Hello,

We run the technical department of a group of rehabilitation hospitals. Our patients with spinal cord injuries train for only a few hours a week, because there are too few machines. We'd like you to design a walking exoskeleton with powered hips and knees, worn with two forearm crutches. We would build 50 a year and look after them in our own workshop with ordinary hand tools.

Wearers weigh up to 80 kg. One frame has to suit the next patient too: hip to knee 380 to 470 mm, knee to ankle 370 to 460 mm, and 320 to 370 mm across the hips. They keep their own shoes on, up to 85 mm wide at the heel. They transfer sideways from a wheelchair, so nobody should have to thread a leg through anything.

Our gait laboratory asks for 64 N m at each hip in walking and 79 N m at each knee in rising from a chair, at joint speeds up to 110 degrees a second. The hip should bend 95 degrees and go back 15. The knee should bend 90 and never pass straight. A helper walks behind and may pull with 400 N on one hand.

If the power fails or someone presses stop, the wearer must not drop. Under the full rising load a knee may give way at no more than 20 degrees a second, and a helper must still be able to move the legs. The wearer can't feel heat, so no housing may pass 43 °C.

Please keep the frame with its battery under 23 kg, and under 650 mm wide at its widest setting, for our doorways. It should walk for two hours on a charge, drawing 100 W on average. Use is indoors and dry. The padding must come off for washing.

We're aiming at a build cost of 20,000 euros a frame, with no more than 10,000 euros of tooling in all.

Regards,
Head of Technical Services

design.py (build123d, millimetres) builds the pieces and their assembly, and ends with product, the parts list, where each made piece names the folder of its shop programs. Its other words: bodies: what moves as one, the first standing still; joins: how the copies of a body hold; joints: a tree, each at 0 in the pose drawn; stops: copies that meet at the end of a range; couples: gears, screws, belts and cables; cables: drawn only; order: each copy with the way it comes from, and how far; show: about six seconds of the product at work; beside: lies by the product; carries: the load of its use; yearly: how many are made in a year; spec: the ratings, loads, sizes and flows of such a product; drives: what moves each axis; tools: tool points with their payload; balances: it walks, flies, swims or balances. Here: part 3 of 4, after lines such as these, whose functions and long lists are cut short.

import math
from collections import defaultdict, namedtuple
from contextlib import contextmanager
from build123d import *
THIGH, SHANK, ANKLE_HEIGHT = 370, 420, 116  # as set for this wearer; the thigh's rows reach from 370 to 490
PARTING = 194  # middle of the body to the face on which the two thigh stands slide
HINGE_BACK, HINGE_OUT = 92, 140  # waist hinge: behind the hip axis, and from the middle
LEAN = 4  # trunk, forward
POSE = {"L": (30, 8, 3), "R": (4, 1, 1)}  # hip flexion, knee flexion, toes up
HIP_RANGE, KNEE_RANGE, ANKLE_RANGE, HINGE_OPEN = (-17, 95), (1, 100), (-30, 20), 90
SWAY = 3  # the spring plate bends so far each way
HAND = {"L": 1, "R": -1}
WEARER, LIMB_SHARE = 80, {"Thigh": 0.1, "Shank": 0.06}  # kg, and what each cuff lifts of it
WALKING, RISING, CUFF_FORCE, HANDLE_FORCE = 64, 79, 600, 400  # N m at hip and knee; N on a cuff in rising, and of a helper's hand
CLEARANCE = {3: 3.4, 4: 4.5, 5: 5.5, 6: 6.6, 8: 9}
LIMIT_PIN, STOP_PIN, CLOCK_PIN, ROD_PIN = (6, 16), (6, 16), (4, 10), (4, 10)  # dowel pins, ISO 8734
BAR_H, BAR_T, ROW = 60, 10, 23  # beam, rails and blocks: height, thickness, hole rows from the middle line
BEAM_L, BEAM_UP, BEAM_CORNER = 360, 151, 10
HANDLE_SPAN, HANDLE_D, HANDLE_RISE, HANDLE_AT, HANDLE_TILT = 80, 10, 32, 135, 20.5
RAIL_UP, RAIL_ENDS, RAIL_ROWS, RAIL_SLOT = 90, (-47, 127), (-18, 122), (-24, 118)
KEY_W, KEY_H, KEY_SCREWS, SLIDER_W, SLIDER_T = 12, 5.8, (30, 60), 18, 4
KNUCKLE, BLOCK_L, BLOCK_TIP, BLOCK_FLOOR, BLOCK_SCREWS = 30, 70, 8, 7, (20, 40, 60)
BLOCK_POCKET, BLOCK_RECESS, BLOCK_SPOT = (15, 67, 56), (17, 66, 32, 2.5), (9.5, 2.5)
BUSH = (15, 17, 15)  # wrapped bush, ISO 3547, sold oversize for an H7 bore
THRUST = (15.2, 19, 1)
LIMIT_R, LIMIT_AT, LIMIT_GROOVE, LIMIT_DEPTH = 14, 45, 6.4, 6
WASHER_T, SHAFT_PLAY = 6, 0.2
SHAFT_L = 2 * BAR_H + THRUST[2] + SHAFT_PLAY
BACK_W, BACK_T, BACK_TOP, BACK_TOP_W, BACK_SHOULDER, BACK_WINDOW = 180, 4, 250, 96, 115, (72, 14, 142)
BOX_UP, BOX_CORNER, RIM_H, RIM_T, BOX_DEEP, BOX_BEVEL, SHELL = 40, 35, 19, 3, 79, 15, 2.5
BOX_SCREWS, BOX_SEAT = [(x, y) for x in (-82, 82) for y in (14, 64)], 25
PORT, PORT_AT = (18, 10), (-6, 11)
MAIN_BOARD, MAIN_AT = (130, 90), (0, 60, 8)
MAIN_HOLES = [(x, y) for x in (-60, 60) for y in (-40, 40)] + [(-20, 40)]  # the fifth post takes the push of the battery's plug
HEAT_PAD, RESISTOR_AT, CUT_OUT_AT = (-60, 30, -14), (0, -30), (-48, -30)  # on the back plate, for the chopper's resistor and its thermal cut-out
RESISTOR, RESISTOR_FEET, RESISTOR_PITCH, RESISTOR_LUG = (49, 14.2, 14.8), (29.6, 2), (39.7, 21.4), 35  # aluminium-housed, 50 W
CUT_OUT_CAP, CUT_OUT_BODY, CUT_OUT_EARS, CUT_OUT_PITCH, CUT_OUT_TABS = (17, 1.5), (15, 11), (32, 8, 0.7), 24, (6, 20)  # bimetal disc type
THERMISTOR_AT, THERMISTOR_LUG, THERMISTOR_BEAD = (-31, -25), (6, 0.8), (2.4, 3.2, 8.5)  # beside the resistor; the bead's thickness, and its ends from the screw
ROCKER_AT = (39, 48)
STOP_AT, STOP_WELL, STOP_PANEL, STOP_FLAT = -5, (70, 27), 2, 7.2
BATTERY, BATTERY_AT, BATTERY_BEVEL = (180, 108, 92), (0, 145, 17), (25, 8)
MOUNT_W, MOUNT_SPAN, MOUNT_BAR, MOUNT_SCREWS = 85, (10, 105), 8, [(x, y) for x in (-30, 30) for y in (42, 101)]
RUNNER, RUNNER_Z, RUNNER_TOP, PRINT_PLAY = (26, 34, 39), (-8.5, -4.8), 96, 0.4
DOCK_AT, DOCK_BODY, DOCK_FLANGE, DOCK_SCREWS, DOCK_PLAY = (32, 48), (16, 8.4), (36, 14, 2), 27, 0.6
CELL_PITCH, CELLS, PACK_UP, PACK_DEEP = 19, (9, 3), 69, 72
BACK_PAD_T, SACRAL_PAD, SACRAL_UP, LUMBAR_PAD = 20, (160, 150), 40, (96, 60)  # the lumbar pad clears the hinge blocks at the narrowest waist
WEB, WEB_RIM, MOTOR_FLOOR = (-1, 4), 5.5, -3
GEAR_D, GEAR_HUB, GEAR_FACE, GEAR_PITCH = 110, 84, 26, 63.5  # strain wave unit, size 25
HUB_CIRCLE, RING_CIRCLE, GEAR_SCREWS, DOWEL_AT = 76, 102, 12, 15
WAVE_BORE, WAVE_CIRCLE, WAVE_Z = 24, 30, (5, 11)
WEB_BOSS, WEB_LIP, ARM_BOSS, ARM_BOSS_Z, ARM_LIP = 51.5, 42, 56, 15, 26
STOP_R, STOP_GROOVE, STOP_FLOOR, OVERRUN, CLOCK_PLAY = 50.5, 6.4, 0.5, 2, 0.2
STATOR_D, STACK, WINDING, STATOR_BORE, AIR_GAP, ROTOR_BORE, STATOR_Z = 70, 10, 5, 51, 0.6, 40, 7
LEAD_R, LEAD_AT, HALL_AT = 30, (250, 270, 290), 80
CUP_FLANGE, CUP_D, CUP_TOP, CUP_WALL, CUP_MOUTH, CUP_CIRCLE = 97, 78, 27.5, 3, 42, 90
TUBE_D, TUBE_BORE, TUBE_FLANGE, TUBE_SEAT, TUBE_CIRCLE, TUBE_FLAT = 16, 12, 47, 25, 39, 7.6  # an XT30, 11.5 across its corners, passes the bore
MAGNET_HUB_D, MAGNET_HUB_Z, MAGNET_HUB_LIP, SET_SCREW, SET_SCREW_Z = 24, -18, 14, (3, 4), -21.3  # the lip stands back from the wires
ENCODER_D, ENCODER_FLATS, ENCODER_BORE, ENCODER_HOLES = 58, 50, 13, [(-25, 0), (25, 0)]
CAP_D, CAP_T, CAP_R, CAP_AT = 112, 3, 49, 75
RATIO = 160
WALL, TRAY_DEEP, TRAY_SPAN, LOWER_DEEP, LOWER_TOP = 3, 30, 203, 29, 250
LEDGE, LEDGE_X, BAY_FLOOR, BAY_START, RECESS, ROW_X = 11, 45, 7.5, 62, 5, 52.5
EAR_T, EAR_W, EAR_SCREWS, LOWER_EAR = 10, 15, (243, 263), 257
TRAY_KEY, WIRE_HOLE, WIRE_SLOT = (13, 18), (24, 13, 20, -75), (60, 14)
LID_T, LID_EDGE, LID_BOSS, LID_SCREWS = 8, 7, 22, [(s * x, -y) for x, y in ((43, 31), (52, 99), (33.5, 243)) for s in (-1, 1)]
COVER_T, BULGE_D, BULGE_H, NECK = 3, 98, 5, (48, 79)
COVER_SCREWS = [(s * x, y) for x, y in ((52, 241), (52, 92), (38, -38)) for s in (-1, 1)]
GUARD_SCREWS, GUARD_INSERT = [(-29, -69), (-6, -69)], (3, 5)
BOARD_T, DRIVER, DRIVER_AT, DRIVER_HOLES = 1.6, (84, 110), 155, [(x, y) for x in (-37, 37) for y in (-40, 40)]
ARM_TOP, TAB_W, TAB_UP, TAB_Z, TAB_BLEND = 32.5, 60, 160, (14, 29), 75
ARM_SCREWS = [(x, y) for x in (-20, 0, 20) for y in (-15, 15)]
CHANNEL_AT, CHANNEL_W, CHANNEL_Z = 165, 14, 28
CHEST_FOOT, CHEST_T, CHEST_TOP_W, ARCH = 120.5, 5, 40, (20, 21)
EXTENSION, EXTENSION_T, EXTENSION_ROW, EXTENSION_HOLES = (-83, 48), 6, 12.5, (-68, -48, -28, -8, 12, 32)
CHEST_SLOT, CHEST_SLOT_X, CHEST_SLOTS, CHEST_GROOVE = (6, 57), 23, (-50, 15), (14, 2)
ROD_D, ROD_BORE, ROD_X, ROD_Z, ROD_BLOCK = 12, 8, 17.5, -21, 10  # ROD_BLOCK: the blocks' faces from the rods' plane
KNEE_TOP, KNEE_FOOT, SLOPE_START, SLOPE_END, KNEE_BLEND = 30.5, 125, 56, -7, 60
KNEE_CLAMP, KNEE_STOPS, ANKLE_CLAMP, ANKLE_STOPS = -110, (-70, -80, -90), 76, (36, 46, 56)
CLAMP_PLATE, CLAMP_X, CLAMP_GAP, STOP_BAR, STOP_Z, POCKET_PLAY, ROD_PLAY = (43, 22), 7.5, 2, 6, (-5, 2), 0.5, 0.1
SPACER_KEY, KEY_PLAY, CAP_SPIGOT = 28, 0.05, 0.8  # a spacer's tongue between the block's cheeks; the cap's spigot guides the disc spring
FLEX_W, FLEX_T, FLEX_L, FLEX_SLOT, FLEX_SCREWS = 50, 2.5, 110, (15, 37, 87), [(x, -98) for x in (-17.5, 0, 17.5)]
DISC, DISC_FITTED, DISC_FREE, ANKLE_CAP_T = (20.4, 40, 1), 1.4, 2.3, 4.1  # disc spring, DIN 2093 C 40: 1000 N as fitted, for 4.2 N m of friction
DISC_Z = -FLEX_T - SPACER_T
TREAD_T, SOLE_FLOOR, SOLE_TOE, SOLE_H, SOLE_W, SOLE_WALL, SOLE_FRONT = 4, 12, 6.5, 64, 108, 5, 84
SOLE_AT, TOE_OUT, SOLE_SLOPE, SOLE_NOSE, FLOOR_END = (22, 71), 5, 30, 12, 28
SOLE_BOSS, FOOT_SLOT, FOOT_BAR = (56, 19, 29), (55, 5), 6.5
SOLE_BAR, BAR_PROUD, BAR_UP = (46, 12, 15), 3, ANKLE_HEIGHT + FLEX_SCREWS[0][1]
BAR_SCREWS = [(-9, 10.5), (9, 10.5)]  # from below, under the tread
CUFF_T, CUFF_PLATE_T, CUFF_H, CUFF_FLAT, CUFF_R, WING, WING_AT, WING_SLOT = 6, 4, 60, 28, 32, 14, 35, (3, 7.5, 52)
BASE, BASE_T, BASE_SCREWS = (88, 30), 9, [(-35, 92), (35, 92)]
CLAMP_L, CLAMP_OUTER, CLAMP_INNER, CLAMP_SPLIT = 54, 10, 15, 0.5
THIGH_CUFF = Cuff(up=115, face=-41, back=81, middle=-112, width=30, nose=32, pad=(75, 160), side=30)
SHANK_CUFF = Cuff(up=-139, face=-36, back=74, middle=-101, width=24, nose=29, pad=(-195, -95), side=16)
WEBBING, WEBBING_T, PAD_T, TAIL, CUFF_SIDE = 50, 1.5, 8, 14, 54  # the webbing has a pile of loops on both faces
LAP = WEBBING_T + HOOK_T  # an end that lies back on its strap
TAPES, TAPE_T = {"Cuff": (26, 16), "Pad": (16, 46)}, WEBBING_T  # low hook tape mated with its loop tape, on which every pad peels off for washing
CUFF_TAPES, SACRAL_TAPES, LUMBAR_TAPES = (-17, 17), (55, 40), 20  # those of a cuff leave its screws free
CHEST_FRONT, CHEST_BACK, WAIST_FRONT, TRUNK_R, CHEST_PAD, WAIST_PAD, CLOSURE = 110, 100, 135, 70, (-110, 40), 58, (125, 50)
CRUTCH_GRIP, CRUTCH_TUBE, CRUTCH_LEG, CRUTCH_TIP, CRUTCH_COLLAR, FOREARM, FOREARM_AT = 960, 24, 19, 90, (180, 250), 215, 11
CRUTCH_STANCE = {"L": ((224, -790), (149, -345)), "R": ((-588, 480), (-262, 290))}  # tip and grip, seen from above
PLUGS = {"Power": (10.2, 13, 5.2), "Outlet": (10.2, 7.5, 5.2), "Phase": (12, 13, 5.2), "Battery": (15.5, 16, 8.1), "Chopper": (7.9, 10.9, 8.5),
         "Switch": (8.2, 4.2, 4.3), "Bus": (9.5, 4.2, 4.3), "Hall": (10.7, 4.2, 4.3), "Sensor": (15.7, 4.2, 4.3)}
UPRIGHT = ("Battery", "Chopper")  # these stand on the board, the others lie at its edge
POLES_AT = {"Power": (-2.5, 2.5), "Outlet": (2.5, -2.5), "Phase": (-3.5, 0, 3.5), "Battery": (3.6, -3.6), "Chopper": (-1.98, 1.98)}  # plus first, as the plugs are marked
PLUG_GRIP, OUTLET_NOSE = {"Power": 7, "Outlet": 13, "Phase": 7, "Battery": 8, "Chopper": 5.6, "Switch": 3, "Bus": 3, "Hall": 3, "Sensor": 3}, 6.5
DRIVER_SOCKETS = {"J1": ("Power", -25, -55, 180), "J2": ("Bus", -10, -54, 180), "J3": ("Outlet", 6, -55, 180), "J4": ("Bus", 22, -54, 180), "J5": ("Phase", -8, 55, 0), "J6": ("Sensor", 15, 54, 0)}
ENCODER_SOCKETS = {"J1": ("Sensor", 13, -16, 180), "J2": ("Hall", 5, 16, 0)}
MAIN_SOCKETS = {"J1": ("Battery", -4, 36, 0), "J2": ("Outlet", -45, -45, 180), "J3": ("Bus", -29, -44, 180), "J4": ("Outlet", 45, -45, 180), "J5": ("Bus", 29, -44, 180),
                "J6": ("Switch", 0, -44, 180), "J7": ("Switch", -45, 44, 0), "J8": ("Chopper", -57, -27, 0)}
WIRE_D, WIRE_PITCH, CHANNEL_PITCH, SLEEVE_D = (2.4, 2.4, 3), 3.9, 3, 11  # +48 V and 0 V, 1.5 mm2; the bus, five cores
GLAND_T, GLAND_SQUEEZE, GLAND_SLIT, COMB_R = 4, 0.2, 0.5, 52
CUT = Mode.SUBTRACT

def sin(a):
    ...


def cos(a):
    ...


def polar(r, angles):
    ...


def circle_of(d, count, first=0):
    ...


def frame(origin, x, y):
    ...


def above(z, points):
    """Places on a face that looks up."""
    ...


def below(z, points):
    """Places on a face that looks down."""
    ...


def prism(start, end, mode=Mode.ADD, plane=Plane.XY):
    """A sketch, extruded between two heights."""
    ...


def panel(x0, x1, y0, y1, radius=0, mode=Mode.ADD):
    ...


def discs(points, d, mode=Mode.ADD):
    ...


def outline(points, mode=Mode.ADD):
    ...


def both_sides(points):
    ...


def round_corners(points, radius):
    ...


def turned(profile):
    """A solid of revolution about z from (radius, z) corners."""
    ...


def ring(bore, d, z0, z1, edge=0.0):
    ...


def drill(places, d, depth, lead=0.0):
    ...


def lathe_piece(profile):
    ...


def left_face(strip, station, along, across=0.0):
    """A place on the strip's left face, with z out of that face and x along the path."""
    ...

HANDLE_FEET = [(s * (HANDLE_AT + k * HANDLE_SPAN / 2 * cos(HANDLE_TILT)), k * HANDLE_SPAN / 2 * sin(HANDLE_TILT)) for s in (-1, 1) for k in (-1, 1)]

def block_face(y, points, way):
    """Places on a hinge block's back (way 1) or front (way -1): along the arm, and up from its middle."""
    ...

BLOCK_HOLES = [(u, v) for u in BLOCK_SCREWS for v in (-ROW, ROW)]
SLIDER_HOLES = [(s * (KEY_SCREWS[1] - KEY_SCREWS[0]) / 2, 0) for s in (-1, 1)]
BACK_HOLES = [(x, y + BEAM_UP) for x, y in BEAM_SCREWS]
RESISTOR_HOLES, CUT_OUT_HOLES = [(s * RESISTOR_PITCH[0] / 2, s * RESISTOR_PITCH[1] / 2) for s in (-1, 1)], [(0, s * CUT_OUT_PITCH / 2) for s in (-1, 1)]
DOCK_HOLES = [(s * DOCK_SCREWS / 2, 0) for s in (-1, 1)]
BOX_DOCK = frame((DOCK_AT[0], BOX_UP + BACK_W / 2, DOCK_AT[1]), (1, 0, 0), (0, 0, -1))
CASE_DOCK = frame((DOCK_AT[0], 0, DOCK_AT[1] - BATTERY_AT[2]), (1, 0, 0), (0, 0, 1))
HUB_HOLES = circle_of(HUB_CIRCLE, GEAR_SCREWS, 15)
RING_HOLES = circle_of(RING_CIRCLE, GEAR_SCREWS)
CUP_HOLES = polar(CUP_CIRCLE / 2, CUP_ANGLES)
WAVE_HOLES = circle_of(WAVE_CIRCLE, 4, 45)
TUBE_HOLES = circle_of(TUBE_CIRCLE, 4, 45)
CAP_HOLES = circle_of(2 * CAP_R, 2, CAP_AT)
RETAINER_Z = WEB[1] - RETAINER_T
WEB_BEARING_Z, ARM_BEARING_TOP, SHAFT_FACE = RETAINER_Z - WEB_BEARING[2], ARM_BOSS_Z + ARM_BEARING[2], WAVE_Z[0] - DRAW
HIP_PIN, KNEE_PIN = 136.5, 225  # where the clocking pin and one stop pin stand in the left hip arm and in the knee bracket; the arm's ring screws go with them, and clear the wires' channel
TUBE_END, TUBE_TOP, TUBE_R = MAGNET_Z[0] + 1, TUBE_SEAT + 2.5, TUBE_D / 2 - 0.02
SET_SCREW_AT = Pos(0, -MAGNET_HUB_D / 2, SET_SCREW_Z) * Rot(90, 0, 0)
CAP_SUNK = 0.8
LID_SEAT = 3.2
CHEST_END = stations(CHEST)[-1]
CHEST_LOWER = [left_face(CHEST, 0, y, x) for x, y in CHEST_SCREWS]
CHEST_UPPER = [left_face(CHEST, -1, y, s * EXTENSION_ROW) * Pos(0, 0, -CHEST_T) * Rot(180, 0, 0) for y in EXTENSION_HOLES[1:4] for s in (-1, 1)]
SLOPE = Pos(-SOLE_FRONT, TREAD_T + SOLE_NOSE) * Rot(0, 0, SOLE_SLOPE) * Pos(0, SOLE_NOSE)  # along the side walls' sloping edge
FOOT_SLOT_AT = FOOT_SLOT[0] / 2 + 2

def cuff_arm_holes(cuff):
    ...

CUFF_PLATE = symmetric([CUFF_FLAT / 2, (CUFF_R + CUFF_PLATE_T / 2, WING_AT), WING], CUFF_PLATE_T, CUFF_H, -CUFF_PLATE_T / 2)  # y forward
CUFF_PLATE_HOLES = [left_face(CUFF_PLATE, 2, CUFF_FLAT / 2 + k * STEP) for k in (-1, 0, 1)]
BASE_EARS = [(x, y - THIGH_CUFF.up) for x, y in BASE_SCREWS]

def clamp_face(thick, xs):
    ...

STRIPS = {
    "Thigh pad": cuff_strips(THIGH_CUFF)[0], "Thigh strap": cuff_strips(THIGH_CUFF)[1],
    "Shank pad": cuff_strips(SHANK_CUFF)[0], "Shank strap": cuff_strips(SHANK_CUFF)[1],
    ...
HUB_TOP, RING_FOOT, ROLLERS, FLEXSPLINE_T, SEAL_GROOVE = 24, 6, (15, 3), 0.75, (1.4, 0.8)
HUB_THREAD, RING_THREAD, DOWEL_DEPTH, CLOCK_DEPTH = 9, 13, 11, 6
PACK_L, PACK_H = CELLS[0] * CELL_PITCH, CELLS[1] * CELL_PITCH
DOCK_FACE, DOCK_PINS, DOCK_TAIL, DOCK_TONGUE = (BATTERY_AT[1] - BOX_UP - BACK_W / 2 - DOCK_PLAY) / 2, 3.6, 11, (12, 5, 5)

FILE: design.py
def make_dock(male):
    """Half of the battery's blind-mate connector; z toward the other half."""
    with BuildPart() as half:
        with prism(0, DOCK_FLANGE[2]):
            RectangleRounded(*DOCK_FLANGE[:2], 2)
            discs(DOCK_HOLES, 3.2, CUT)
        with prism(3 - DOCK_TAIL, DOCK_FACE):
            Rectangle(*DOCK_BODY)
        with prism(-DOCK_TAIL, 0):
            discs(both_sides([(DOCK_PINS, 0)]), 3.5)
        with prism(DOCK_FACE, DOCK_FACE + (DOCK_TONGUE[2] + DOCK_PLAY if male else -DOCK_TONGUE[2] - DOCK_PLAY), Mode.ADD if male else CUT):
            SlotOverall(*[size + 0.1 * (not male) for size in DOCK_TONGUE[:2]])
    return half.part


def make_chopper_resistor():
    (length, w, h), (across, t) = RESISTOR, RESISTOR_FEET
    with BuildPart() as resistor:
        with prism(-length / 2, length / 2, plane=Plane.YZ):
            panel(-w / 2, w / 2, 0, h)
            round_corners(both_sides([(w / 2, h)]), 4)
            with Locations((0, h)):  # between its fins
                with GridLocations(2, 0, 3, 1):
                    Rectangle(1, 2, mode=CUT)
        with prism(0, t):
            for x, y in RESISTOR_HOLES:
                panel(2 * x - math.copysign(length / 2, x), math.copysign(length / 2, x), 0, math.copysign(across / 2, y))
            discs(RESISTOR_HOLES, 3.2, CUT)
        with prism(-RESISTOR_LUG - 1, RESISTOR_LUG + 1, plane=Plane.YZ):
            discs([(0, h / 2)], 2)
    return resistor.part


def make_thermal_cut_out():
    with BuildPart() as cut_out:
        with prism(0, CUT_OUT_EARS[2]):
            SlotOverall(*CUT_OUT_EARS[:2], rotation=90)
            discs(CUT_OUT_HOLES, CLEARANCE[3], CUT)
        for d, h in (CUT_OUT_CAP, CUT_OUT_BODY):
            with prism(0, h):
                Circle(d / 2)
        with prism(CUT_OUT_BODY[1], CUT_OUT_TABS[1]):
            with GridLocations(2 * CUT_OUT_TABS[0], 0, 2, 1):
                Rectangle(0.8, 6.3)
    return cut_out.part


def make_plate_thermistor():
    """A bead on a ring lug; its cable leaves toward +y."""
    thick, start, end = THERMISTOR_BEAD
    with BuildPart() as lug:
        with prism(0, THERMISTOR_LUG[1]):
            Circle(THERMISTOR_LUG[0] / 2)
            panel(-thick / 2, thick / 2, 0, end)
            discs([(0, 0)], 3.2, CUT)
        with prism(0, thick):
            panel(-thick / 2, thick / 2, start, end)
    return lug.part


ROCKER_D, ROCKER_BEZEL, ROCKER_BALL, ROCKER_DEEP, ROCKER_TABS, ROCKER_TIP = 19.7, (23, 2), 16.6, (14, 22), 3.5, 10


def make_switch_body():
    r = ROCKER_D / 2
    with BuildPart() as body:
        with prism(0, ROCKER_BEZEL[1]):
            Circle(ROCKER_BEZEL[0] / 2)
        fillet(body.edges().group_by(Axis.Z)[-1], 1)
        with prism(-ROCKER_DEEP[0], 0):
            Circle(r)
        with prism(-2.5, 2.5, plane=Plane.XZ):  # sprung wings
            outline(both_sides([(r - 0.2, 1 - ROCKER_DEEP[0]), (r + 0.9, -2.9), (r + 0.15, -SHELL), (r - 1, -SHELL)]))
        Sphere(ROCKER_BALL / 2 + 0.2, mode=CUT)
        with prism(-ROCKER_DEEP[1], -ROCKER_DEEP[0]):
            with GridLocations(0, 2 * ROCKER_TABS, 1, 2):
                Rectangle(4.8, 0.8)
    return body.part


def make_switch_rocker():
    r = ROCKER_BALL / 2
    with BuildPart() as rocker:
        Sphere(r)
        with prism(-r, r, Mode.INTERSECT, Plane.YZ):
            with Locations(Rot(0, 0, ROCKER_TIP)):
                Polygon((-r, -r / 2), (r, -r / 2), (r, 1.8 + r * sin(ROCKER_TIP)), (0, 1.8), (-r, 1.8 + r * sin(ROCKER_TIP)), align=None)
    return rocker.part


STOP_THREAD, STOP_COLLAR, STOP_HEAD, STOP_STEM, STOP_NUT, STOP_DEEP, STOP_TABS = (16, 9.5), (20, 5), (30, 14, 27), 13.1, (20, 4), (28, 34), (8.8, 13.3)


def make_stop_body():
    with BuildPart() as body:
        add(turned([(0, -STOP_THREAD[1]), (STOP_THREAD[0] / 2, -STOP_THREAD[1]), (STOP_THREAD[0] / 2, 0), (STOP_COLLAR[0] / 2, 0), (STOP_COLLAR[0] / 2, STOP_COLLAR[1]), (0, STOP_COLLAR[1])]))
        fillet(body.edges().group_by(Axis.Z)[-1], 1.2)
        drill([Pos(0, 0, STOP_COLLAR[1])], STOP_STEM + 0.3, STOP_COLLAR[1])
        with prism(-STOP_THREAD[1], 0, CUT):
            panel(STOP_FLAT, STOP_THREAD[0], -STOP_THREAD[0], STOP_THREAD[0])
    return body.part


def make_stop_head():
    d, h, rise = STOP_HEAD
    with BuildPart() as head:
        with prism(rise - h, rise):
            Circle(d / 2)
        fillet(head.edges().group_by(Axis.Z)[-1], h / 2)
        with prism(STOP_COLLAR[1] - 0.8, rise - h):
            Circle(STOP_STEM / 2)
    return head.part


def make_stop_nut():
    return lathe_piece(ring(STOP_THREAD[0], STOP_NUT[0], -STOP_PANEL - STOP_NUT[1], -STOP_PANEL))


def make_stop_contacts():
    with BuildPart() as contacts:
        with prism(-STOP_THREAD[1], -STOP_THREAD[1] - 6):
            RectangleRounded(STOP_COLLAR[0], STOP_COLLAR[0], 2)
        with prism(-STOP_THREAD[1], -STOP_DEEP[0]):
            with GridLocations(STOP_TABS[0], 0, 2, 1):
                Rectangle(STOP_TABS[0] - 0.3, 17.8)
        with prism(-STOP_DEEP[0], -STOP_DEEP[1]):
            with GridLocations(*STOP_TABS, 2, 2):
                Rectangle(2.8, 0.5)
    return contacts.part


def mating_end(kind, nose):
    """The keyed nose, or its sheath in the other half; an outlet has the nose, and in the other kinds the plug has it."""
    w, length, h = PLUGS[kind]
    play, depth = 0 if nose else 0.02, -OUTLET_NOSE if kind == "Outlet" else 0.6 * length
    x, z = w / 2 - 0.7 + play, 0.7 - play
    with prism(0, depth - math.copysign(0.2, depth) * nose, Mode.ADD if nose else CUT, Plane.XZ):
        outline([(-x, z), (x, z), (x, h - z - 1), (x - 1, h - z), (-x, h - z)])


def make_socket(kind):
    """Its mouth is at y = 0 and faces +y."""
    w, length, h = PLUGS[kind]
    with BuildPart() as socket:
        with prism(0, h):
            panel(-w / 2, w / 2, -length, 0)
        mating_end(kind, kind == "Outlet")
    return socket.part


def make_plug(kind):
    w, _, h = PLUGS[kind]
    with BuildPart() as plug:
        with prism(0.2, h):
            panel(-w / 2, w / 2, 0, PLUG_GRIP[kind])
        mating_end(kind, kind != "Outlet")
    return plug.part


# ================================================================ Bought: crutches. x forward

GRIP_FOOT, GRIP_NECK, GRIP_D, GRIP_L, GRIP_FLARE, TIP_D, CUFF_D, CUFF_BAND, TUBE_WALL = 105, 30, 32, 140, 44, 52, 88, 52, 1.2
FOREARM_ROOT = Pos(0, 0, CRUTCH_GRIP) * Rot(0, -FOREARM_AT, 0)
REMOTE, REMOTE_KEYS, REMOTE_STOP = (22, 46, 52), (-12, 0, 12), (20, 4)


def make_crutch_tip():
    r = TIP_D / 2
    return lathe_piece([(0, 0), (r, 0), (r, 12), (r - 7, 20), (r - 12, 26), (r - 12, 32), (r - 4, 36), (r - 12, CRUTCH_TIP), (CRUTCH_LEG / 2, CRUTCH_TIP), (CRUTCH_LEG / 2, 45), (0, 45)])


def make_crutch_leg():
    """The lower tube, with its locking collar."""
    r, (foot, top) = CRUTCH_LEG / 2, CRUTCH_COLLAR
    return lathe_piece([(r - TUBE_WALL, 45), (r, 45), (r, foot), (r + 3, foot), (r + 5, top - 20), (r + 5, top), (r, top), (r, top + 150), (r - TUBE_WALL, top + 150)])


def make_crutch_shaft():
    r, band = CRUTCH_TUBE / 2, CRUTCH_GRIP / 2
    return lathe_piece([(CRUTCH_LEG / 2, CRUTCH_COLLAR[1]), (r - 1, CRUTCH_COLLAR[1]), (r - 1, band - 8), (r + 1.5, band - 6), (r + 1.5, band + 6), (r, band + 8), (r, CRUTCH_GRIP - GRIP_NECK), (CRUTCH_LEG / 2, CRUTCH_GRIP - GRIP_NECK)])


def make_crutch_grip():
    with BuildPart() as grip:
        with prism(-GRIP_D / 2 + 1, GRIP_D / 2 - 1, plane=Plane.XZ.shift_origin((0, 0, CRUTCH_GRIP))):
            outline([(-15, -GRIP_FOOT), (15, -GRIP_FOOT), (15, -15), (50, -15), (50, 15), (13, 15), (10, GRIP_NECK), (-21, GRIP_NECK - 6), (-15, -8)])
            round_corners([(15, -15)], 30)
        fillet([edge for edge in grip.edges().filter_by(Plane.XZ) if edge.center().X < 49], 7)
        with Locations(Pos(0, 0, CRUTCH_GRIP) * Rot(0, 90, 0)):
            add(turned([(0, 46), (GRIP_D / 2 + 0.5, 46), (GRIP_D / 2 + 0.5, 54), (GRIP_D / 2, 56), (GRIP_D / 2, GRIP_L - 26), (GRIP_FLARE / 2, GRIP_L - 14), (GRIP_FLARE / 2, GRIP_L - 5), (GRIP_D / 2, GRIP_L), (0, GRIP_L)]))
        drill(below(CRUTCH_GRIP - GRIP_FOOT, [(0, 0)]), CRUTCH_TUBE, GRIP_FOOT - GRIP_NECK)
        drill([FOREARM_ROOT * Pos(0, 0, 2 * GRIP_NECK)], CRUTCH_TUBE, 2 * GRIP_NECK)
    return grip.part


def make_crutch_forearm():
    return lathe_piece(ring(CRUTCH_TUBE - 2 * TUBE_WALL, CRUTCH_TUBE, 0, FOREARM - 20))


def make_crutch_cuff():
    middle = CUFF_D / 2 + CRUTCH_TUBE / 2
    with BuildPart() as cuff:
        add(turned(ring(0, CRUTCH_TUBE + 5, FOREARM - CUFF_BAND, FOREARM + 5, 2)))
        with prism(FOREARM - CUFF_BAND / 2, FOREARM + CUFF_BAND / 2):
            discs([(middle, 0)], CUFF_D)
            discs([(middle, 0)], CUFF_D - 7, CUT)
            panel(middle, 2 * CUFF_D, -9, 9, mode=CUT)
        drill(below(FOREARM - CUFF_BAND, [(0, 0)]), CRUTCH_TUBE, CUFF_BAND - 20)
    return cuff.part


def make_remote():
    """Three lit mode keys and a stop key for the thumb, a step trigger, and lamps for the charge; it lies on the grip's end."""
    with BuildPart() as remote:
        with prism(0, REMOTE[0], plane=Plane.YZ):
            RectangleRounded(*REMOTE[1:], 12)
        fillet(remote.edges().group_by(Axis.X)[-1], 5)
        with prism(0, REMOTE[2] / 2 + 2):
            discs([(REMOTE[0] / 2 - 2, y) for y in REMOTE_KEYS], 8)
        with prism(-REMOTE[2] / 2 - 6, 0):
            panel(3, REMOTE[0] - 7, -6, 6, 2)
        with prism(0, REMOTE[0] + REMOTE_STOP[1], plane=Plane.YZ):
            discs([(0, REMOTE_STOP[0] / 2)], REMOTE_STOP[0])
        with prism(0, REMOTE[2] / 2 + 0.5):
            discs([(REMOTE[0] - 7, y / 2) for y in REMOTE_KEYS], 2.5)
    return remote.part


# ================================================================ Where everything stands, and the order of assembly

AT, BODIES, JOINS, ORDER = defaultdict(list), defaultdict(list, pelvis=[]), [], []
JOINTS, STOPS, COUPLES, DRIVES, CARRIERS, LOADS, CABLES = [], [], [], [], [], [], []
SIDES = {"L": "left", "R": "right"}
X, Y, UP, DOWN, FLIP = (1, 0, 0), (0, 1, 0), (0, 0, 1), (0, 0, -1), Rot(180, 0, 0)
SCREW_STANDARDS = {"Cap": "ISO4762", "Sunk": "ISO10642", "Button": "ISO7380", "Set": "ISO4026"}

PELVIS = Pos(0, 0, THIGH + SHANK * cos(POSE["R"][1]) + ANKLE_HEIGHT) * Rot(0, -LEAN, 0)
REAR = PELVIS * frame((HINGE_BACK + KNUCKLE / 2 + BAR_T, 0, 0), Y, UP)
Leg = namedtuple("Leg", "side thigh knee shank ankle foot")


def leg_frames(hand):
    """y up, z outward."""
    s, (hip, knee, toes) = HAND[hand], POSE[hand]
    side = PELVIS * frame((0, -s * PARTING, 0), (s, 0, 0), UP)
    thigh = side * Rot(0, 0, -s * hip)
    shank = thigh * Pos(0, -THIGH) * Rot(0, 0, s * knee)
    ankle = shank * Pos(0, -SHANK, ROD_Z)
    return Leg(side, thigh, thigh * Pos(0, -THIGH), shank, ankle, ankle * Rot(0, 0, -s * toes))


LEGS = {hand: leg_frames(hand) for hand in HAND}


def point(place, *local):
    return [round(v, 3) for v in (place * Pos(*local or (0, 0, 0))).position]


def way(place, local=UP):
    return [round(v, 6) for v in ((place * Pos(*local)).position - place.position).normalized()]


def fit(name, body, *places):
    """Sets copies of a piece on a body; gives their names."""
    names = [f"{name}-{len(AT[name]) + k + 1}" for k in range(len(places))]
    AT[name] += places
    BODIES[body] += names
    return names


def join(copies, other, how):
    JOINS.extend([copy, other[0], how] for copy in copies)


def put(copies, place, local=UP, travel=60):
    return {"put": copies, "from": way(place, local), "travel": travel}


def from_aside(step):
    """It comes in under a handle, from above."""
    out = [14 * v for v in step["from"]]
    return {"put": step["put"], "path": [out, [80 * v for v in way(PELVIS)]]}


def threaded(copies):
    return {"put": copies, "in_place": "threaded"}


def dowels(pin, body, *places):
    return fit("Dowel pin {}x{}".format(*pin), body, *places)


def group(name, first, *steps):
    """Built aside, on its first piece."""
    ORDER.append({"group": name, "steps": [{"put": first}, *steps]})
    return ["@" + name]


def screws(kind, m, length, body, base, places, travel=60):
    places = [base * place for place in places]
    return put(fit(f"{kind} screw M{m}x{length}", body, *places), places[0], UP, travel)


def hinge(name, on, moves, place, axis, limits=None, now=0, **more):
    """limits: from the upright stance; now: its angle in the pose."""
    JOINTS.append({"name": name, "type": "hinge", "on": on, "moves": moves, "at": point(place), "axis": way(place, axis), **more})
    if limits:
        JOINTS[-1]["range"] = [limit - now for limit in limits]


def socket_at(board_at, socket):
    kind, x, y, turn = socket
    place, (_, length, h) = board_at * Pos(x, y, BOARD_T) * Rot(0, 0, turn), PLUGS[kind]
    return place * Pos(0, h / 2, length) * Rot(90, 0, 0) if kind in UPRIGHT else place


def populate(name, label, body, place, sockets, **other_plugs):
    """A board with its sockets soldered on, and the steps that plug it."""
    bare, steps, plugs = fit(name, body, place), [], []
    for reference, socket in sockets.items():
        at = socket_at(place, socket)
        copy = fit(f"{socket[0]} socket", body, at)
        join(copy, bare, "solder")
        steps.append(put(copy, place, UP, 15))
        if plug := other_plugs.get(reference, f"{socket[0]} plug"):
            plugs.append(put(fit(plug, body, at), at, Y, 10))
    return group(f"{label} board", bare, *steps), plugs


# The reducer has its full life at 47 N m, and bears 75 on average and 123 at each start. The motor's 0.75 and 2.1 N m give 78 and 218 at 65 % efficiency.
LIFE, RATED, PEAK, SPEED = 47, 75, 123, 3500 * 6 // RATIO
DRIVER_PLACE, ENCODER_PLACE = Pos(0, -DRIVER_AT, LEDGE), Pos(0, 0, CUP_TOP)

def drive(name, thigh, link, stand, stand_at, electrics, output, output_at, pin_at, ratio):
    """One joint's motor, reducer, bearings, encoder and driver, between a stand and its output link; gives its steps."""
    rotor = f"{name} rotor"
    web_bearing = fit("Web bearing outer ring", thigh, stand_at * Pos(0, 0, WEB_BEARING_Z)) + fit("Web bearing inner ring", rotor, stand_at * Pos(0, 0, WEB_BEARING_Z))
    arm_bearing = fit("Arm bearing outer ring", link, output_at * Pos(0, 0, ARM_BOSS_Z)) + fit("Arm bearing inner ring", rotor, stand_at * Pos(0, 0, ARM_BOSS_Z))
    shaft, motor_at = fit("Rotor shaft", rotor, stand_at), electrics * Pos(0, 0, STATOR_Z) * Rot(0, 0, HALL_AT)
    magnets, cup = fit("Motor rotor", rotor, motor_at), fit("Motor cup", thigh, electrics)
    stator = [copy for part in ("Stator stack", "Stator windings", "Motor leads") for copy in fit(part, thigh, motor_at)]
    hat_at, tube_at = output_at * Rot(0, 0, pin_at - DOWEL_AT), output_at * Rot(0, 0, 180 * (ratio < 0))
    spline, hat, wave = fit("Circular spline", thigh, stand_at), fit("Flexspline", link, hat_at), fit("Wave generator", rotor, stand_at)
    pins = dowels(STOP_PIN, link, *[hat_at * place for place in below(RING_FOOT + DOWEL_DEPTH, circle_of(2 * STOP_R, 2, DOWEL_AT))])
    clock = dowels(CLOCK_PIN, link, hat_at * above(GEAR_FACE - CLOCK_DEPTH, polar(STOP_R, [DOWEL_AT]))[0])
    hub_seal = fit("Hub seal", thigh, stand_at * Pos(0, 0, WEB[1] + SEAL_GROOVE[1] / 2))
    ring_seal = fit("Ring seal", link, output_at * Pos(0, 0, GEAR_FACE - SEAL_GROOVE[1] / 2))
    tube, hub, joint_ring = (fit(part, link, tube_at) for part in ("Angle tube", "Magnet hub", "Joint encoder ring"))
    for copies, other, how in ((web_bearing[:1], stand, "press"), (web_bearing[1:] + arm_bearing[1:], shaft, "press"), (pins + clock, hat, "glue"),
                               (magnets, shaft, "glue"), (stator[:1], cup, "glue"), (joint_ring, hub, "glue")):
        join(copies, other, how)
    encoder, encoder_plugs = populate("Encoder board", f"{name} encoder", thigh, electrics * ENCODER_PLACE, ENCODER_SOCKETS)
    driver, driver_plugs = populate("Driver board", f"{name} driver", thigh, electrics * DRIVER_PLACE, DRIVER_SOCKETS, **({} if ratio > 0 else {"J3": None, "J4": "Bus terminator"}))
    top = ARM_TOP if ratio > 0 else KNEE_TOP
    steps = [
        put(web_bearing, stand_at),
        put(group(rotor, shaft, put(magnets, electrics)), electrics, UP, 80),
        put(fit("Bearing retainer", thigh, stand_at * Pos(0, 0, RETAINER_Z)), stand_at),
        put(fit("Rotor spacer", rotor, stand_at * Pos(0, 0, RETAINER_Z)), stand_at),
        put(group(f"{name} reducer", spline + hat + wave, put(pins, stand_at, DOWN), put(clock, stand_at), put(hub_seal, stand_at, DOWN), put(ring_seal, stand_at)), stand_at),
        screws("Sunk", 4, 12, thigh, stand_at, below(WEB[0], HUB_HOLES)),
        screws("Cap", 3, 12, rotor, stand_at, above(WAVE_Z[1], WAVE_HOLES)),
        put(arm_bearing, output_at),
        put(fit("Wave washer", link, output_at * Pos(0, 0, ARM_BEARING_TOP)), output_at),
        put(output, output_at, UP, 80),
        screws("Sunk", 4, 16, link, hat_at, above(top, RING_HOLES)),
        put(tube, output_at, UP, 80),
        screws("Sunk", 3, 8, link, tube_at, above(TUBE_TOP, TUBE_HOLES)),
        put(group(f"{name} magnet", hub, put(joint_ring, electrics)), electrics),
        screws("Set", *SET_SCREW, link, tube_at, [SET_SCREW_AT * Pos(0, 0, TUBE_FLAT + SET_SCREW[1] - MAGNET_HUB_D / 2)], 15),
        put(group(f"{name} stator", cup, put(stator, electrics, DOWN)), electrics),
        screws("Cap", 3, 8, thigh, electrics, above(WALL - WEB[0], CUP_HOLES)),
        put(encoder, electrics),
        screws("Button", 3, 5, thigh, electrics * ENCODER_PLACE, above(BOARD_T, ENCODER_HOLES)),
        put(driver, electrics),
        screws("Button", 3, 6, thigh, electrics * DRIVER_PLACE, above(BOARD_T, DRIVER_HOLES)),
        *encoder_plugs, *driver_plugs]
    hinge(rotor, thigh, rotor, Pos(*point(stand_at)), Y if ratio > 0 else (0, -1, 0))
    COUPLES.append({"follows": rotor, "drive": name, "ratio": ratio, "between": wave + hat, "unit": True})
    DRIVES.append({"joint": name, "by": stator[:1] + magnets, "rated": RATED, "peak": PEAK, "speed": SPEED, "brake": False})
    return steps


def joint_cap(body, place):
    return [put(fit("Joint cap", body, place), place), screws("Sunk", 3, 6, body, place, above(CAP_T - CAP_SUNK, CAP_HOLES))]


def hooks(name, body, strap, strap_at, places):
    """Hook tape, sewn under a strap's ends, holds them on the strap's own pile."""
    tapes = fit(name, body, *[strap_at * place for place in places])
    join(tapes, strap, "sew")
    return put(tapes, strap_at)


def pad_tapes(kind, body, pad, holder, how, places):
    """Only the tapes' backs are fixed: the hooks stay on the plate or strap, and the loops come away with the pad. places: z toward the pad."""
    steps = []
    for place in places:
        tapes = fit(f"{kind} hook and loop", body, place)
        join(tapes, holder, how)
        join(tapes, pad, "glue")
        steps.append(put(tapes, place, UP, 10))
    return steps


def trunk_tapes(name, body, pad, strap, strap_at):
    """Under both straights of a trunk pad."""
    strip = STRIPS[name]
    return pad_tapes("Pad", body, pad, [strap], "sew", [strap_at * left_face(strip, k, strip.path[k] / 2) * Pos(0, 0, -PAD_T - TAPE_T) for k in (0, 2)])


def cuff(limb, size, body, link_at, s):
    """The bent arm, the plate behind the leg, and its pad and strap; gives the hard steps and the soft ones."""
    arm_at = link_at * frame((0, size.up, size.face), (s, 0, 0), DOWN)
    plate_at = arm_at * frame((size.back - CUFF_PLATE_T, size.face - size.middle, 0), Y, (-1, 0, 0))
    arm, plate = fit(f"{limb} cuff arm", body, arm_at), fit("Cuff plate", body, plate_at)
    pad = fit(f"{limb} pad", body, plate_at * Pos(0, 0, s * (sum(size.pad) / 2 - size.up)))
    strap = fit(f"{limb} strap", body, plate_at)
    CARRIERS.append({"on": plate[0], "at": point(link_at, 0, size.up, size.middle), "payload_kg": WEARER * LIMB_SHARE[limb]})
    LOADS.append({"on": plate[0], "newtons": CUFF_FORCE, "way": way(plate_at, (0, -1, 0)), "at": point(plate_at)})
    tapes = pad_tapes("Cuff", body, pad, plate, "glue", [plate_at * left_face(CUFF_PLATE, 2, CUFF_FLAT / 2, up) for up in CUFF_TAPES])
    join(strap, plate, "tie")  # its ends are looped round the plate's bars
    closed = hooks("Hook patch", body, strap, plate_at, [left_face(STRIPS[f"{limb} strap"], side, CUFF_SIDE / 2) for side in (8, 12)])
    if limb == "Shank" and s > 0:  # a knee that gives way goes forward into the strap
        LOADS.append({"on": plate[0], "newtons": CUFF_FORCE / 2, "way": way(plate_at, Y), "at": point(plate_at * left_face(CUFF_PLATE, 4, (WING_SLOT[1] + WING) / 2))})
    hard = group(f"{body} cuff", arm, put(plate, plate_at, Y), screws("Sunk", 4, 8, body, plate_at, CUFF_PLATE_HOLES))
    return [put(hard, link_at, DOWN), screws("Sunk", 5, 14, body, arm_at, cuff_arm_holes(size)[0][:4 if limb == "Thigh" else 3], 30)], [*tapes, put(pad, plate_at, Y, 160), threaded(strap), closed]


def rod_fixing(body, place, clamp, stop, turn):
    """The stop that the rods' ends stand on, and the plate that clamps them; place lies in the rods' plane."""
    stop_at = place * Pos(0, stop) * Rot(0, 0, turn)
    plate, pins = fit("Rod clamp", body, place * Pos(0, clamp)), dowels(ROD_PIN, body, *[place * Pos(x, clamp, -ROD_BLOCK) for x in (-ROD_X, ROD_X)])
    join(pins, plate, "press")
    return ([put(fit("Rod stop", body, stop_at), place, DOWN), screws("Sunk", 4, 12, body, stop_at, below(STOP_Z[0], [(0, 0)]))],
            [put(group(f"{plate[0]} with pins", plate, put(pins, place)), place, DOWN), screws("Cap", 5, 14, body, place, above(ROD_BLOCK - 5, both_sides([(CLAMP_X, clamp)])))])


def build_foot(hand):
    """Ankle and sole; gives the group, the steps that clamp it to the rods, and the strap's steps."""
    s, side, leg = HAND[hand], SIDES[hand], LEGS[hand]
    shank, foot, sole_body = f"{side} shank", f"{side} foot", f"{side} sole"
    sole_at = leg.foot * frame((0, -ANKLE_HEIGHT, -FLEX_T), (s, 0, 0), (0, 0, -s))
    plate = fit("Spring plate", foot, leg.foot if s > 0 else leg.foot * Pos(0, 0, -FLEX_T) * Rot(0, 180, 0))
    sole = fit(f"Sole {side}", sole_body, sole_at)
    tread = fit("Tread", sole_body, sole_at * Pos(0, 0, TREAD_T / 2) * Rot(90 - 90 * s, 0, 0))
    bar = fit("Sole bar", sole_body, leg.foot * Pos(0, BAR_UP - ANKLE_HEIGHT, -FLEX_T))
    heel = sole_at * Pos(SOLE_AT[0], s * SOLE_AT[1]) * Rot(0, 0, s * TOE_OUT)
    strap_at = heel * Location(Plane.XZ) * SLOPE * Pos(FOOT_SLOT_AT, -FOOT_BAR) * Rot(0, 90, 0)
    strap = fit("Foot strap", sole_body, strap_at)
    ties = screws("Sunk", 5, 16, sole_body, sole_at, below(TREAD_T, [(x, s * y) for x, y in BAR_SCREWS]))
    bolts = screws("Button", 5, 10, sole_body, leg.foot, above(0, FLEX_SCREWS))
    shoe = group(sole_body, sole, put(bar, leg.foot), ties, put(tread, sole_at, DOWN), put(plate, leg.foot), bolts)
    block, pivot = fit("Ankle block", shank, leg.ankle), fit("Pivot ring", shank, leg.ankle)
    spacers = fit("Ankle spacer", shank, leg.ankle, leg.ankle * Pos(0, 0, DISC_Z))
    cap_at = leg.ankle * Pos(0, 0, DISC_Z - DISC_FITTED)
    stop, clamp = rod_fixing(shank, leg.ankle, ANKLE_CLAMP, ANKLE_STOPS[1], 0)
    stack = [pivot, spacers[:1], shoe, spacers[1:], fit("Disc spring", shank, cap_at * Pos(0, 0, (DISC_FITTED + DISC_FREE) / 2) * FLIP),
             fit("Ankle shim", shank, cap_at * Pos(0, 0, CAP_SPIGOT)), fit("Ankle cap", shank, cap_at * FLIP)]
    raised = {f"{side} hip": 45 - POSE[hand][0]}  # the foot is off the floor
    join(tread + bar, sole, "glue")
    join(strap, sole, "tie")  # its ends are looped through the sole's slots
    soft = [threaded(strap), hooks("Foot hooks", sole_body, strap, strap_at, [Pos(), Rot(0, 180, 0)])]
    hinge(f"{side} ankle", shank, foot, leg.ankle, (0, 0, -s), ANKLE_RANGE, POSE[hand][2], holds_by=spacers[1:] + plate, after=raised)
    hinge(f"{side} ankle sway", foot, sole_body, leg.foot * Pos(0, -sum(FLEX_SLOT[1:]) / 2, -FLEX_T / 2), (s, 0, 0), (-SWAY, SWAY), flexes=plate[0], after=raised)
    STOPS.extend({"joint": f"{side} ankle", "at": limit - POSE[hand][2], "between": block + plate} for limit in ANKLE_RANGE)
    return group(f"{side} ankle", block, *stop, *[put(copies, leg.ankle, DOWN, 80) for copies in stack], screws("Sunk", 5, 20, shank, cap_at, below(-ANKLE_CAP_T, [(0, 0)]))), clamp, soft


def hinge_block(hand, body, place, bar):
    """A block with its bushes and limit pin, keyed and screwed to the beam or a rail; gives its steps, the block and the pin."""
    s, r = HAND[hand], KNUCKLE / 2
    face = place if s > 0 else place * Pos(0, 0, -BAR_H) * FLIP
    block = fit(f"Hinge block {SIDES[hand]}", body, place)
    bushes = fit("Bush", body, place * Pos(0, 0, -BUSH[2]), place * Pos(0, 0, -BAR_H))
    pin = dowels(LIMIT_PIN, body, place * Pos(*polar(LIMIT_R, [s * LIMIT_AT])[0], LIMIT_DEPTH - LIMIT_PIN[1]))
    join(bushes + pin, block, "press")
    slider_at = face * block_face(r + KEY_H + SLIDER_T, [(sum(KEY_SCREWS) / 2, 0)], 1)[0]
    return [put(group(f"{SIDES[hand]} {bar} block", block, put(bushes[:1] + pin, place), put(bushes[1:], place, DOWN)), face, (0, -1, 0)),
            screws("Cap", 5, 14, body, face, block_face(r - BLOCK_FLOOR + BLOCK_SPOT[1], BLOCK_HOLES, -1)),
            put(fit("Slider", body, slider_at), slider_at), screws("Sunk", 5, 12, body, slider_at, above(0, SLIDER_HOLES))], block, pin


HINGE_LOW = RAIL_UP + BAR_H / 2


def hinge_place(hand, z):
    return PELVIS * Pos(HINGE_BACK, -HAND[hand] * HINGE_OUT, z)


def channel_place(hand):
    """x out along the wires' channel in the hip arm."""
    return LEGS[hand].side * Rot(0, 0, 90 - HAND[hand] * (CHANNEL_AT - 90))


def build_leg(hand):
    """Gives the leg as a group, the steps of its soft goods, its trunk straps, and the limit pin of its waist hinge."""
    s, side, leg = HAND[hand], SIDES[hand], LEGS[hand]
    hip, thigh, shank = (f"{side} {link}" for link in ("hip", "thigh", "shank"))
    arm_at, tray_at, twist = leg.side * Rot(0, 180, 0), leg.thigh * Rot(0, 180, 0), 0 if s > 0 else 180 - 2 * CAP_AT
    hinge(hip, hip, thigh, leg.side, (0, 0, -s), HIP_RANGE, POSE[hand][0])
    hinge(f"{side} knee", thigh, shank, leg.knee, (0, 0, s), KNEE_RANGE, POSE[hand][1])

    tray, arm = fit(f"Upper stand {side}", thigh, tray_at), fit(f"Hip arm {side}", hip, arm_at)
    hip_steps = drive(hip, thigh, hip, tray, tray_at, leg.thigh, arm, arm_at, 90 + s * (HIP_PIN - 90), RATIO)
    guard, inserts = fit("Cable guard", thigh, tray_at), fit("Insert M3", thigh, *[tray_at * place for place in below(0, GUARD_SCREWS)])
    join(inserts, guard, "press")  # they are knurled, and melted in
    guard_steps = [put(group(f"{side} guard", guard, put(inserts, tray_at, DOWN)), tray_at), screws("Cap", 3, 12, thigh, tray_at, below(-BAY_FLOOR, GUARD_SCREWS))]

    stand, bracket = fit(f"Lower stand {side}", thigh, leg.knee), fit("Knee bracket", shank, leg.shank)
    knee_steps = drive(f"{side} knee", thigh, shank, stand, leg.knee, leg.knee * FLIP, bracket, leg.shank, KNEE_PIN, -RATIO)
    cover_at, base_at = leg.knee * Pos(0, 0, -LOWER_DEEP), leg.knee * Pos(0, THIGH_CUFF.up, -LOWER_DEEP - COVER_T)
    cover = fit(f"Inner cover {side}", thigh, cover_at)
    knee_gland = fit("Knee gland", thigh, leg.knee * Pos(0, LOWER_TOP - GLAND_T / 2, -(LOWER_DEEP + WIRE_SLOT[1]) / 2) * Rot(90, 0, 0))
    comb = fit("Wire comb", hip, channel_place(hand) * frame((COMB_R, 0, -CHANNEL_Z), Y, DOWN))
    join(knee_gland, stand, "glue")
    hip_cap = joint_cap(hip, arm_at * Pos(0, 0, ARM_TOP) * Rot(0, 0, twist))
    join(comb, hip_cap[0]["put"], "glue")
    lower = group(f"{side} knee unit", stand, *knee_steps, put(knee_gland, leg.knee, DOWN), put(cover, leg.knee, DOWN), screws("Sunk", 3, 10, thigh, cover_at, below(-COVER_T, COVER_SCREWS)))

    rods_at, clamp_at = leg.shank * Pos(0, 0, ROD_Z), leg.shank * Pos(0, SHANK_CUFF.up, ROD_Z)
    rods = fit("Shank rod", shank, *[rods_at * Pos(x, KNEE_STOPS[1] - STOP_BAR) * Rot(90, 0, 0) for x in (-ROD_X, ROD_X)])
    knee_stop, knee_clamp = rod_fixing(shank, rods_at, KNEE_CLAMP, KNEE_STOPS[1], 180)
    outer_at = clamp_at * Rot(90, 0, 0)
    halves = fit("Cuff clamp outer", shank, outer_at), fit("Cuff clamp inner", shank, clamp_at * Rot(-90, 0, 0))
    foot, ankle_clamp, foot_strap = build_foot(hand)
    thigh_cuff, thigh_soft = cuff("Thigh", THIGH_CUFF, thigh, leg.knee, s)
    shank_cuff, shank_soft = cuff("Shank", SHANK_CUFF, shank, leg.shank, s)

    rail_at = leg.side * Pos(0, RAIL_UP, -TAB_Z[1] - BAR_T) * Rot(0, 0, 90 - 90 * s)
    rail = fit("Depth rail", hip, rail_at)
    block_steps, _, limit = hinge_block(hand, hip, hinge_place(hand, HINGE_LOW) * Rot(0, 0, 180), "rail")
    chest_at = arm_at * frame((0, CHEST_FOOT, TAB_Z[1] + CHEST_T / 2), Y, UP)
    top_at = chest_at * CHEST_END * frame((0, CHEST_T / 2, 0), UP, X)
    chest, top = fit("Chest plate", hip, chest_at), fit("Chest extension", hip, top_at)
    lid_at = leg.thigh * Pos(0, 0, TRAY_DEEP)

    whole = group(
        f"{side} leg", tray, *hip_steps, *guard_steps,
        put(lower, tray_at, (0, -1, 0), 200),
        screws("Cap", 5, 12, thigh, tray_at, below(5 - EAR_T, [(x, -y) for x in (-ROW_X, ROW_X) for y in EAR_SCREWS])),
        screws("Cap", 5, 16, thigh, leg.knee, below(-EAR_T, both_sides([(ROW_X, LOWER_EAR)]))),
        put(fit("Thigh lid", thigh, lid_at), lid_at), screws("Cap", 3, 20, thigh, lid_at, above(LID_T - LID_SEAT, LID_SCREWS)),
        put(comb, arm_at), *hip_cap, *joint_cap(shank, leg.shank * Pos(0, 0, KNEE_TOP) * Rot(0, 0, twist)),
        *knee_stop, put(rods, leg.shank, (0, -1, 0)), *knee_clamp, put(foot, leg.shank, (0, -1, 0)), *ankle_clamp,
        put(halves[0], leg.shank), put(halves[1], leg.shank, DOWN), screws("Sunk", 5, 20, shank, outer_at, clamp_face(CLAMP_OUTER, (-CLAMP_X, CLAMP_X))), *shank_cuff,
        put(fit("Cuff base", thigh, base_at), leg.knee, DOWN), screws("Sunk", 5, 20, thigh, base_at, below(-BASE_T, BASE_EARS)), *thigh_cuff,
        put(group(f"{side} rail", rail, *block_steps), arm_at),
        screws("Cap", 6, 16, hip, arm_at, below(TAB_Z[0] + 7, [(x, y + RAIL_UP) for x, y in ARM_SCREWS])),
        put(group(f"{side} chest", chest, put(top, top_at), screws("Sunk", 5, 10, hip, chest_at, CHEST_UPPER)), arm_at),
        screws("Sunk", 5, 12, hip, chest_at, CHEST_LOWER))

    forward, backward = (top_at * frame((0, 0, EXTENSION_T), (k * s, 0, 0), UP) for k in (1, -1))
    belt_at = rail_at * frame((0, 0, 0), (-1, 0, 0), DOWN)
    chest_places = [forward * Pos(0, 0, -s * y) for y in CHEST_SLOTS]
    chest_straps = fit("Chest strap", hip, *chest_places)
    back_strap, belt = fit("Back strap", hip, backward * Pos(0, 0, s * CHEST_SLOTS[1])), fit("Waist strap", hip, belt_at)
    chest_pad, belt_pad = fit("Chest pad", hip, forward * Pos(0, 0, -s * sum(CHEST_PAD) / 2)), fit("Waist pad", hip, belt_at)
    join(chest_straps + back_strap, top, "tie")  # each is looped round its bar and sewn shut
    join(belt, rail, "tie")  # likewise
    chest_tapes = [step for strap, at in zip(chest_straps, chest_places) for step in trunk_tapes("Chest pad", hip, chest_pad, strap, at)]
    soft = [*thigh_soft, *shank_soft, *foot_strap, threaded(belt), *trunk_tapes("Waist pad", hip, belt_pad, belt[0], belt_at), put(belt_pad, leg.side, Y, 80),
            threaded(chest_straps + back_strap), *chest_tapes, put(chest_pad, top_at, Y, 180)]
    for strap in chest_straps + back_strap + belt:
        name, count = strap.split("-")
        fold = left_face(STRIPS[name], 4, STRIPS[name].path[4] / 2) * Pos(0, 0, -LAP)
        soft.append(hooks("Hook patch", hip, [strap], AT[name][int(count) - 1], [fold]))
    return whole, soft, chest_straps + back_strap + belt, limit


BATTERY_PLACE, MAIN_PLACE = REAR * Pos(*BATTERY_AT), REAR * Pos(*MAIN_AT)
ROCKER_PLACE, STOP_PLACE = REAR * frame((-BACK_W / 2, *ROCKER_AT), UP, Y), REAR * Pos(0, STOP_AT, BOX_DEEP - STOP_WELL[1])
RESISTOR_PLACE, CUT_OUT_PLACE, THERMISTOR_PLACE = (REAR * Pos(*at, MAIN_AT[2]) for at in (RESISTOR_AT, CUT_OUT_AT, THERMISTOR_AT))
PACK_PLACE = BATTERY_PLACE * Pos(SHELL + (PACK_L - BATTERY[0]) / 2, PACK_UP, SHELL)


def dock(name, place):
    return [put(fit(name, "pelvis", place), place), put(fit("Tapping screw 2.9x9.5", "pelvis", *[place * at for at in above(DOCK_FLANGE[2], DOCK_HOLES)]), place)]


def build_robot():
    beam_at = REAR * Pos(0, BEAM_UP, -BAR_T)
    handles = [beam_at * Pos(s * HANDLE_AT, 0, BAR_T) * Rot(0, 0, s * HANDLE_TILT) for s in (-1, 1)]
    beam = fit("Waist beam", "pelvis", beam_at)
    steps = [{"put": beam}, put(fit("Handle", "pelvis", *handles), REAR), screws("Sunk", 5, 20, "pelvis", beam_at, below(0, HANDLE_FEET))]
    legs, soft, straps = [], [], {}
    for hand, s in HAND.items():
        side, low = SIDES[hand], hinge_place(hand, HINGE_LOW)
        block_steps, block, _ = hinge_block(hand, "pelvis", low * frame((0, 0, THRUST[2]), (0, s, 0), (s, 0, 0)), "beam")
        seated = {f"{side} hip": 90 - POSE[hand][0], f"{side} knee": 90 - POSE[hand][1]}  # it is opened on a chair; the left straps lie over the right ones
        # It swings by hand for getting in; in use the closed straps and the wearer's hips keep it shut
        hinge(f"{side} waist", "pelvis", f"{side} hip", low, (0, 0, s), (0, HINGE_OPEN), holds_by="hand", after=seated if s > 0 else {**seated, "left waist": HINGE_OPEN})
        leg, leg_soft, straps[hand], limit = build_leg(hand)
        STOPS.extend({"joint": f"{side} waist", "at": angle, "between": limit + block} for angle in (0, HINGE_OPEN))
        top = low * Pos(0, 0, THRUST[2] + BAR_H)
        ends = [top, top * Pos(0, 0, -SHAFT_L) * FLIP]
        steps += block_steps[:2] + [from_aside(step) for step in block_steps[2:]]
        legs += [put(fit("Thrust washer", "pelvis", low), low, DOWN), put(leg, low, DOWN, 300), put(fit("Hinge shaft", "pelvis", ends[1] * FLIP), low, UP, 130)]
        for end in ends:
            legs += [put(fit("End washer", "pelvis", end), end, UP, 30), screws("Sunk", 8, 20, "pelvis", end, above(WASHER_T, [(0, 0)]), 30)]
        soft += leg_soft

    LOADS.append({"on": "Handle-1", "newtons": HANDLE_FORCE, "way": way(PELVIS), "at": point(handles[0], 0, 0, HANDLE_RISE)})
    plate = fit("Back plate", "pelvis", REAR)
    glands = fit("Port gland", "pelvis", *[REAR * frame((s * (BACK_W - GLAND_T) / 2, *PORT_AT), (0, -1, 0), UP) for s in (-1, 1)])
    join(glands, plate, "glue")
    main, plugs = populate("Main board", "main", "pelvis", MAIN_PLACE, MAIN_SOCKETS)
    cover = fit("Box cover", "pelvis", REAR)
    rocker = fit("Switch body", "pelvis", ROCKER_PLACE) + fit("Switch rocker", "pelvis", ROCKER_PLACE)
    button, nut, contacts = (fit("Stop body", "pelvis", STOP_PLACE) + fit("Stop head", "pelvis", STOP_PLACE)), fit("Stop nut", "pelvis", STOP_PLACE), fit("Stop contacts", "pelvis", STOP_PLACE)
    case, pack, lid = fit("Battery case", "pelvis", BATTERY_PLACE), fit("Cell pack", "pelvis", PACK_PLACE), fit("Battery lid", "pelvis", BATTERY_PLACE)
    mount = fit("Battery mount", "pelvis", BATTERY_PLACE)
    join(rocker[:1], cover, "snap")
    join(pack + lid, case, "glue")
    join(case, mount, "snap")
    steps += [
        put(plate, REAR), screws("Cap", 5, 12, "pelvis", REAR, above(BACK_T, BACK_HOLES)),
        put(mount, REAR), screws("Sunk", 3, 8, "pelvis", BATTERY_PLACE, above(RUNNER_Z[0] - PRINT_PLAY, MOUNT_SCREWS)),
        put(fit("Chopper resistor", "pelvis", RESISTOR_PLACE), REAR), screws("Button", 3, 6, "pelvis", RESISTOR_PLACE, above(RESISTOR_FEET[1], RESISTOR_HOLES)),
        put(fit("Thermal cut-out", "pelvis", CUT_OUT_PLACE), REAR), screws("Button", 3, 5, "pelvis", CUT_OUT_PLACE, above(CUT_OUT_EARS[2], CUT_OUT_HOLES)),
        put(fit("Plate thermistor", "pelvis", THERMISTOR_PLACE), REAR), screws("Button", 3, 5, "pelvis", THERMISTOR_PLACE, above(THERMISTOR_LUG[1], [(0, 0)])),
        put(main, REAR), screws("Button", 3, 6, "pelvis", MAIN_PLACE, above(BOARD_T, MAIN_HOLES)), *legs, *plugs,
        put(glands[:1], REAR, (-1, 0, 0), 12), put(glands[1:], REAR, X, 12),
        put(group("box cover", cover, put(rocker, ROCKER_PLACE), put(button, REAR), put(nut, REAR, DOWN), put(contacts, REAR, DOWN), *dock("Dock plug", REAR * BOX_DOCK)), REAR, UP, 100),
        screws("Cap", 4, 16, "pelvis", REAR, above(BOX_SEAT, BOX_SCREWS), 80), *soft]
    sacral = below(0, [(s * SACRAL_TAPES[0], k * SACRAL_TAPES[1]) for s in (-1, 1) for k in (-1, 1)])
    lumbar = [at * Rot(0, 0, 90) for at in below(0, [(0, s * LUMBAR_TAPES) for s in (-1, 1)])]
    for name, place, holder, tapes in (("Sacral pad", REAR * Pos(0, SACRAL_UP), plate, sacral), ("Lumbar pad", beam_at, beam, lumbar)):
        pad = fit(name, "pelvis", place * Pos(0, 0, -TAPE_T))
        steps += [*pad_tapes("Pad", "pelvis", pad, holder, "glue", [place * at for at in tapes]), put(pad, REAR, DOWN, 40)]

    under = [*[(at, CHEST_FRONT + LAP + WEBBING_T) for at in AT["Chest strap"][2:]], (AT["Back strap"][1], CHEST_BACK - WEBBING_T), (AT["Waist strap"][1], WAIST_FRONT + LAP + WEBBING_T)]
    tabs = [fit(name, "left hip", at * Pos(x, TRUNK_R + WEBBING_T / 2)) for name, (at, x) in zip(("Closure tab", "Closure tab", "Back tab", "Closure tab"), under)]
    for tab, strap in zip(tabs, straps["L"]):
        join(tab, [strap], "sew")
    steps += [put(tabs[0] + tabs[1] + tabs[3], PELVIS, (-1, 0, 0)), put(tabs[2], PELVIS),
              put(group("battery", case, *dock("Dock socket", BATTERY_PLACE * CASE_DOCK), put(pack, REAR, X, 200), put(lid, REAR, X)), REAR, Y, 120)]

    for hand, (tip, grip) in CRUTCH_STANCE.items():
        lean = Vector(*grip) - Vector(*tip)
        shaft = Vector(lean.X, lean.Y, math.sqrt(CRUTCH_GRIP ** 2 - lean.length ** 2)).normalized()
        at = frame((*tip, TIP_D / 2 * lean.length / CRUTCH_GRIP), Vector(*Y).cross(shaft) * -1, shaft.cross(Vector(*Y).cross(shaft)) * -1)
        body = f"{SIDES[hand]} crutch"
        crutch = [copy for part in ("tip", "leg", "shaft", "grip") for copy in fit(f"Crutch {part}", body, at)]
        crutch += [copy for part in ("forearm", "cuff") for copy in fit(f"Crutch {part}", body, at * FOREARM_ROOT)]
        JOINTS.append({"name": body, "type": "slide", "on": "pelvis", "moves": body, "at": point(at), "axis": [0, -HAND[hand], 0], "range": [0, 600], "loose": True})
        steps.append(put(crutch, PELVIS, (0, -HAND[hand], 0), 200))
        CRUTCHES.extend(crutch)
        if hand == "R":
            remote = fit("Remote", body, at * Pos(GRIP_L, 0, CRUTCH_GRIP))
            join(remote, crutch[3:], "glue")
            steps.append(put(remote, at, X))
            CRUTCHES.extend(remote)
    ORDER.extend(steps)


CRUTCHES = []
build_robot()


# ================================================================ Cables

WIRES = list(zip(WIRE_D, ("red silicone", "black silicone", "grey plastic")))
BEND = 3.1  # radius, in diameters


def cable(d, finish, *legs, sleeved=()):
    """legs: a body, a place on it, and corners there. Each corner is rounded; the sleeved ones, counted from 0, to suit the sleeve."""
    corners = [(body, Vector(point(place, *corner))) for body, place, *local in legs for corner in local]
    runs = [(b - a).normalized() for (_, a), (_, b) in zip(corners, corners[1:])]
    through = [(*corners[0], runs[0])]
    for k, ((body, corner), before, after) in enumerate(zip(corners[1:], runs, runs[1:]), 1):
        half, radius = before.get_angle(after) / 2, BEND * (SLEEVE_D if k in sleeved else d)
        reach = radius * sin(half) / cos(half)
        middle = corner + (after - before).normalized() * (radius / cos(half) - radius)
        through += [(body, corner - before * reach, before), *[(body, middle, (before + after).normalized())] * (half > 20), (body, corner + after * reach, after)]
    through.append((*corners[-1], runs[-1]))
    CABLES.append({"d": d, "finish": finish, "through": [[body, [round(v, 2) for v in at], [round(v, 4) for v in run]] for body, at, run in through]})

def plug_end(board_at, socket, across=0.0):
    """Where a wire leaves a plug."""
    return (socket_at(board_at, socket) * Pos(across, PLUG_GRIP[socket[0]], PLUGS[socket[0]][2] / 2)).position


def harness_end(board_at, power, bus, k):
    return plug_end(board_at, bus) if k == 2 else plug_end(board_at, power, POLES_AT[power[0]][k])
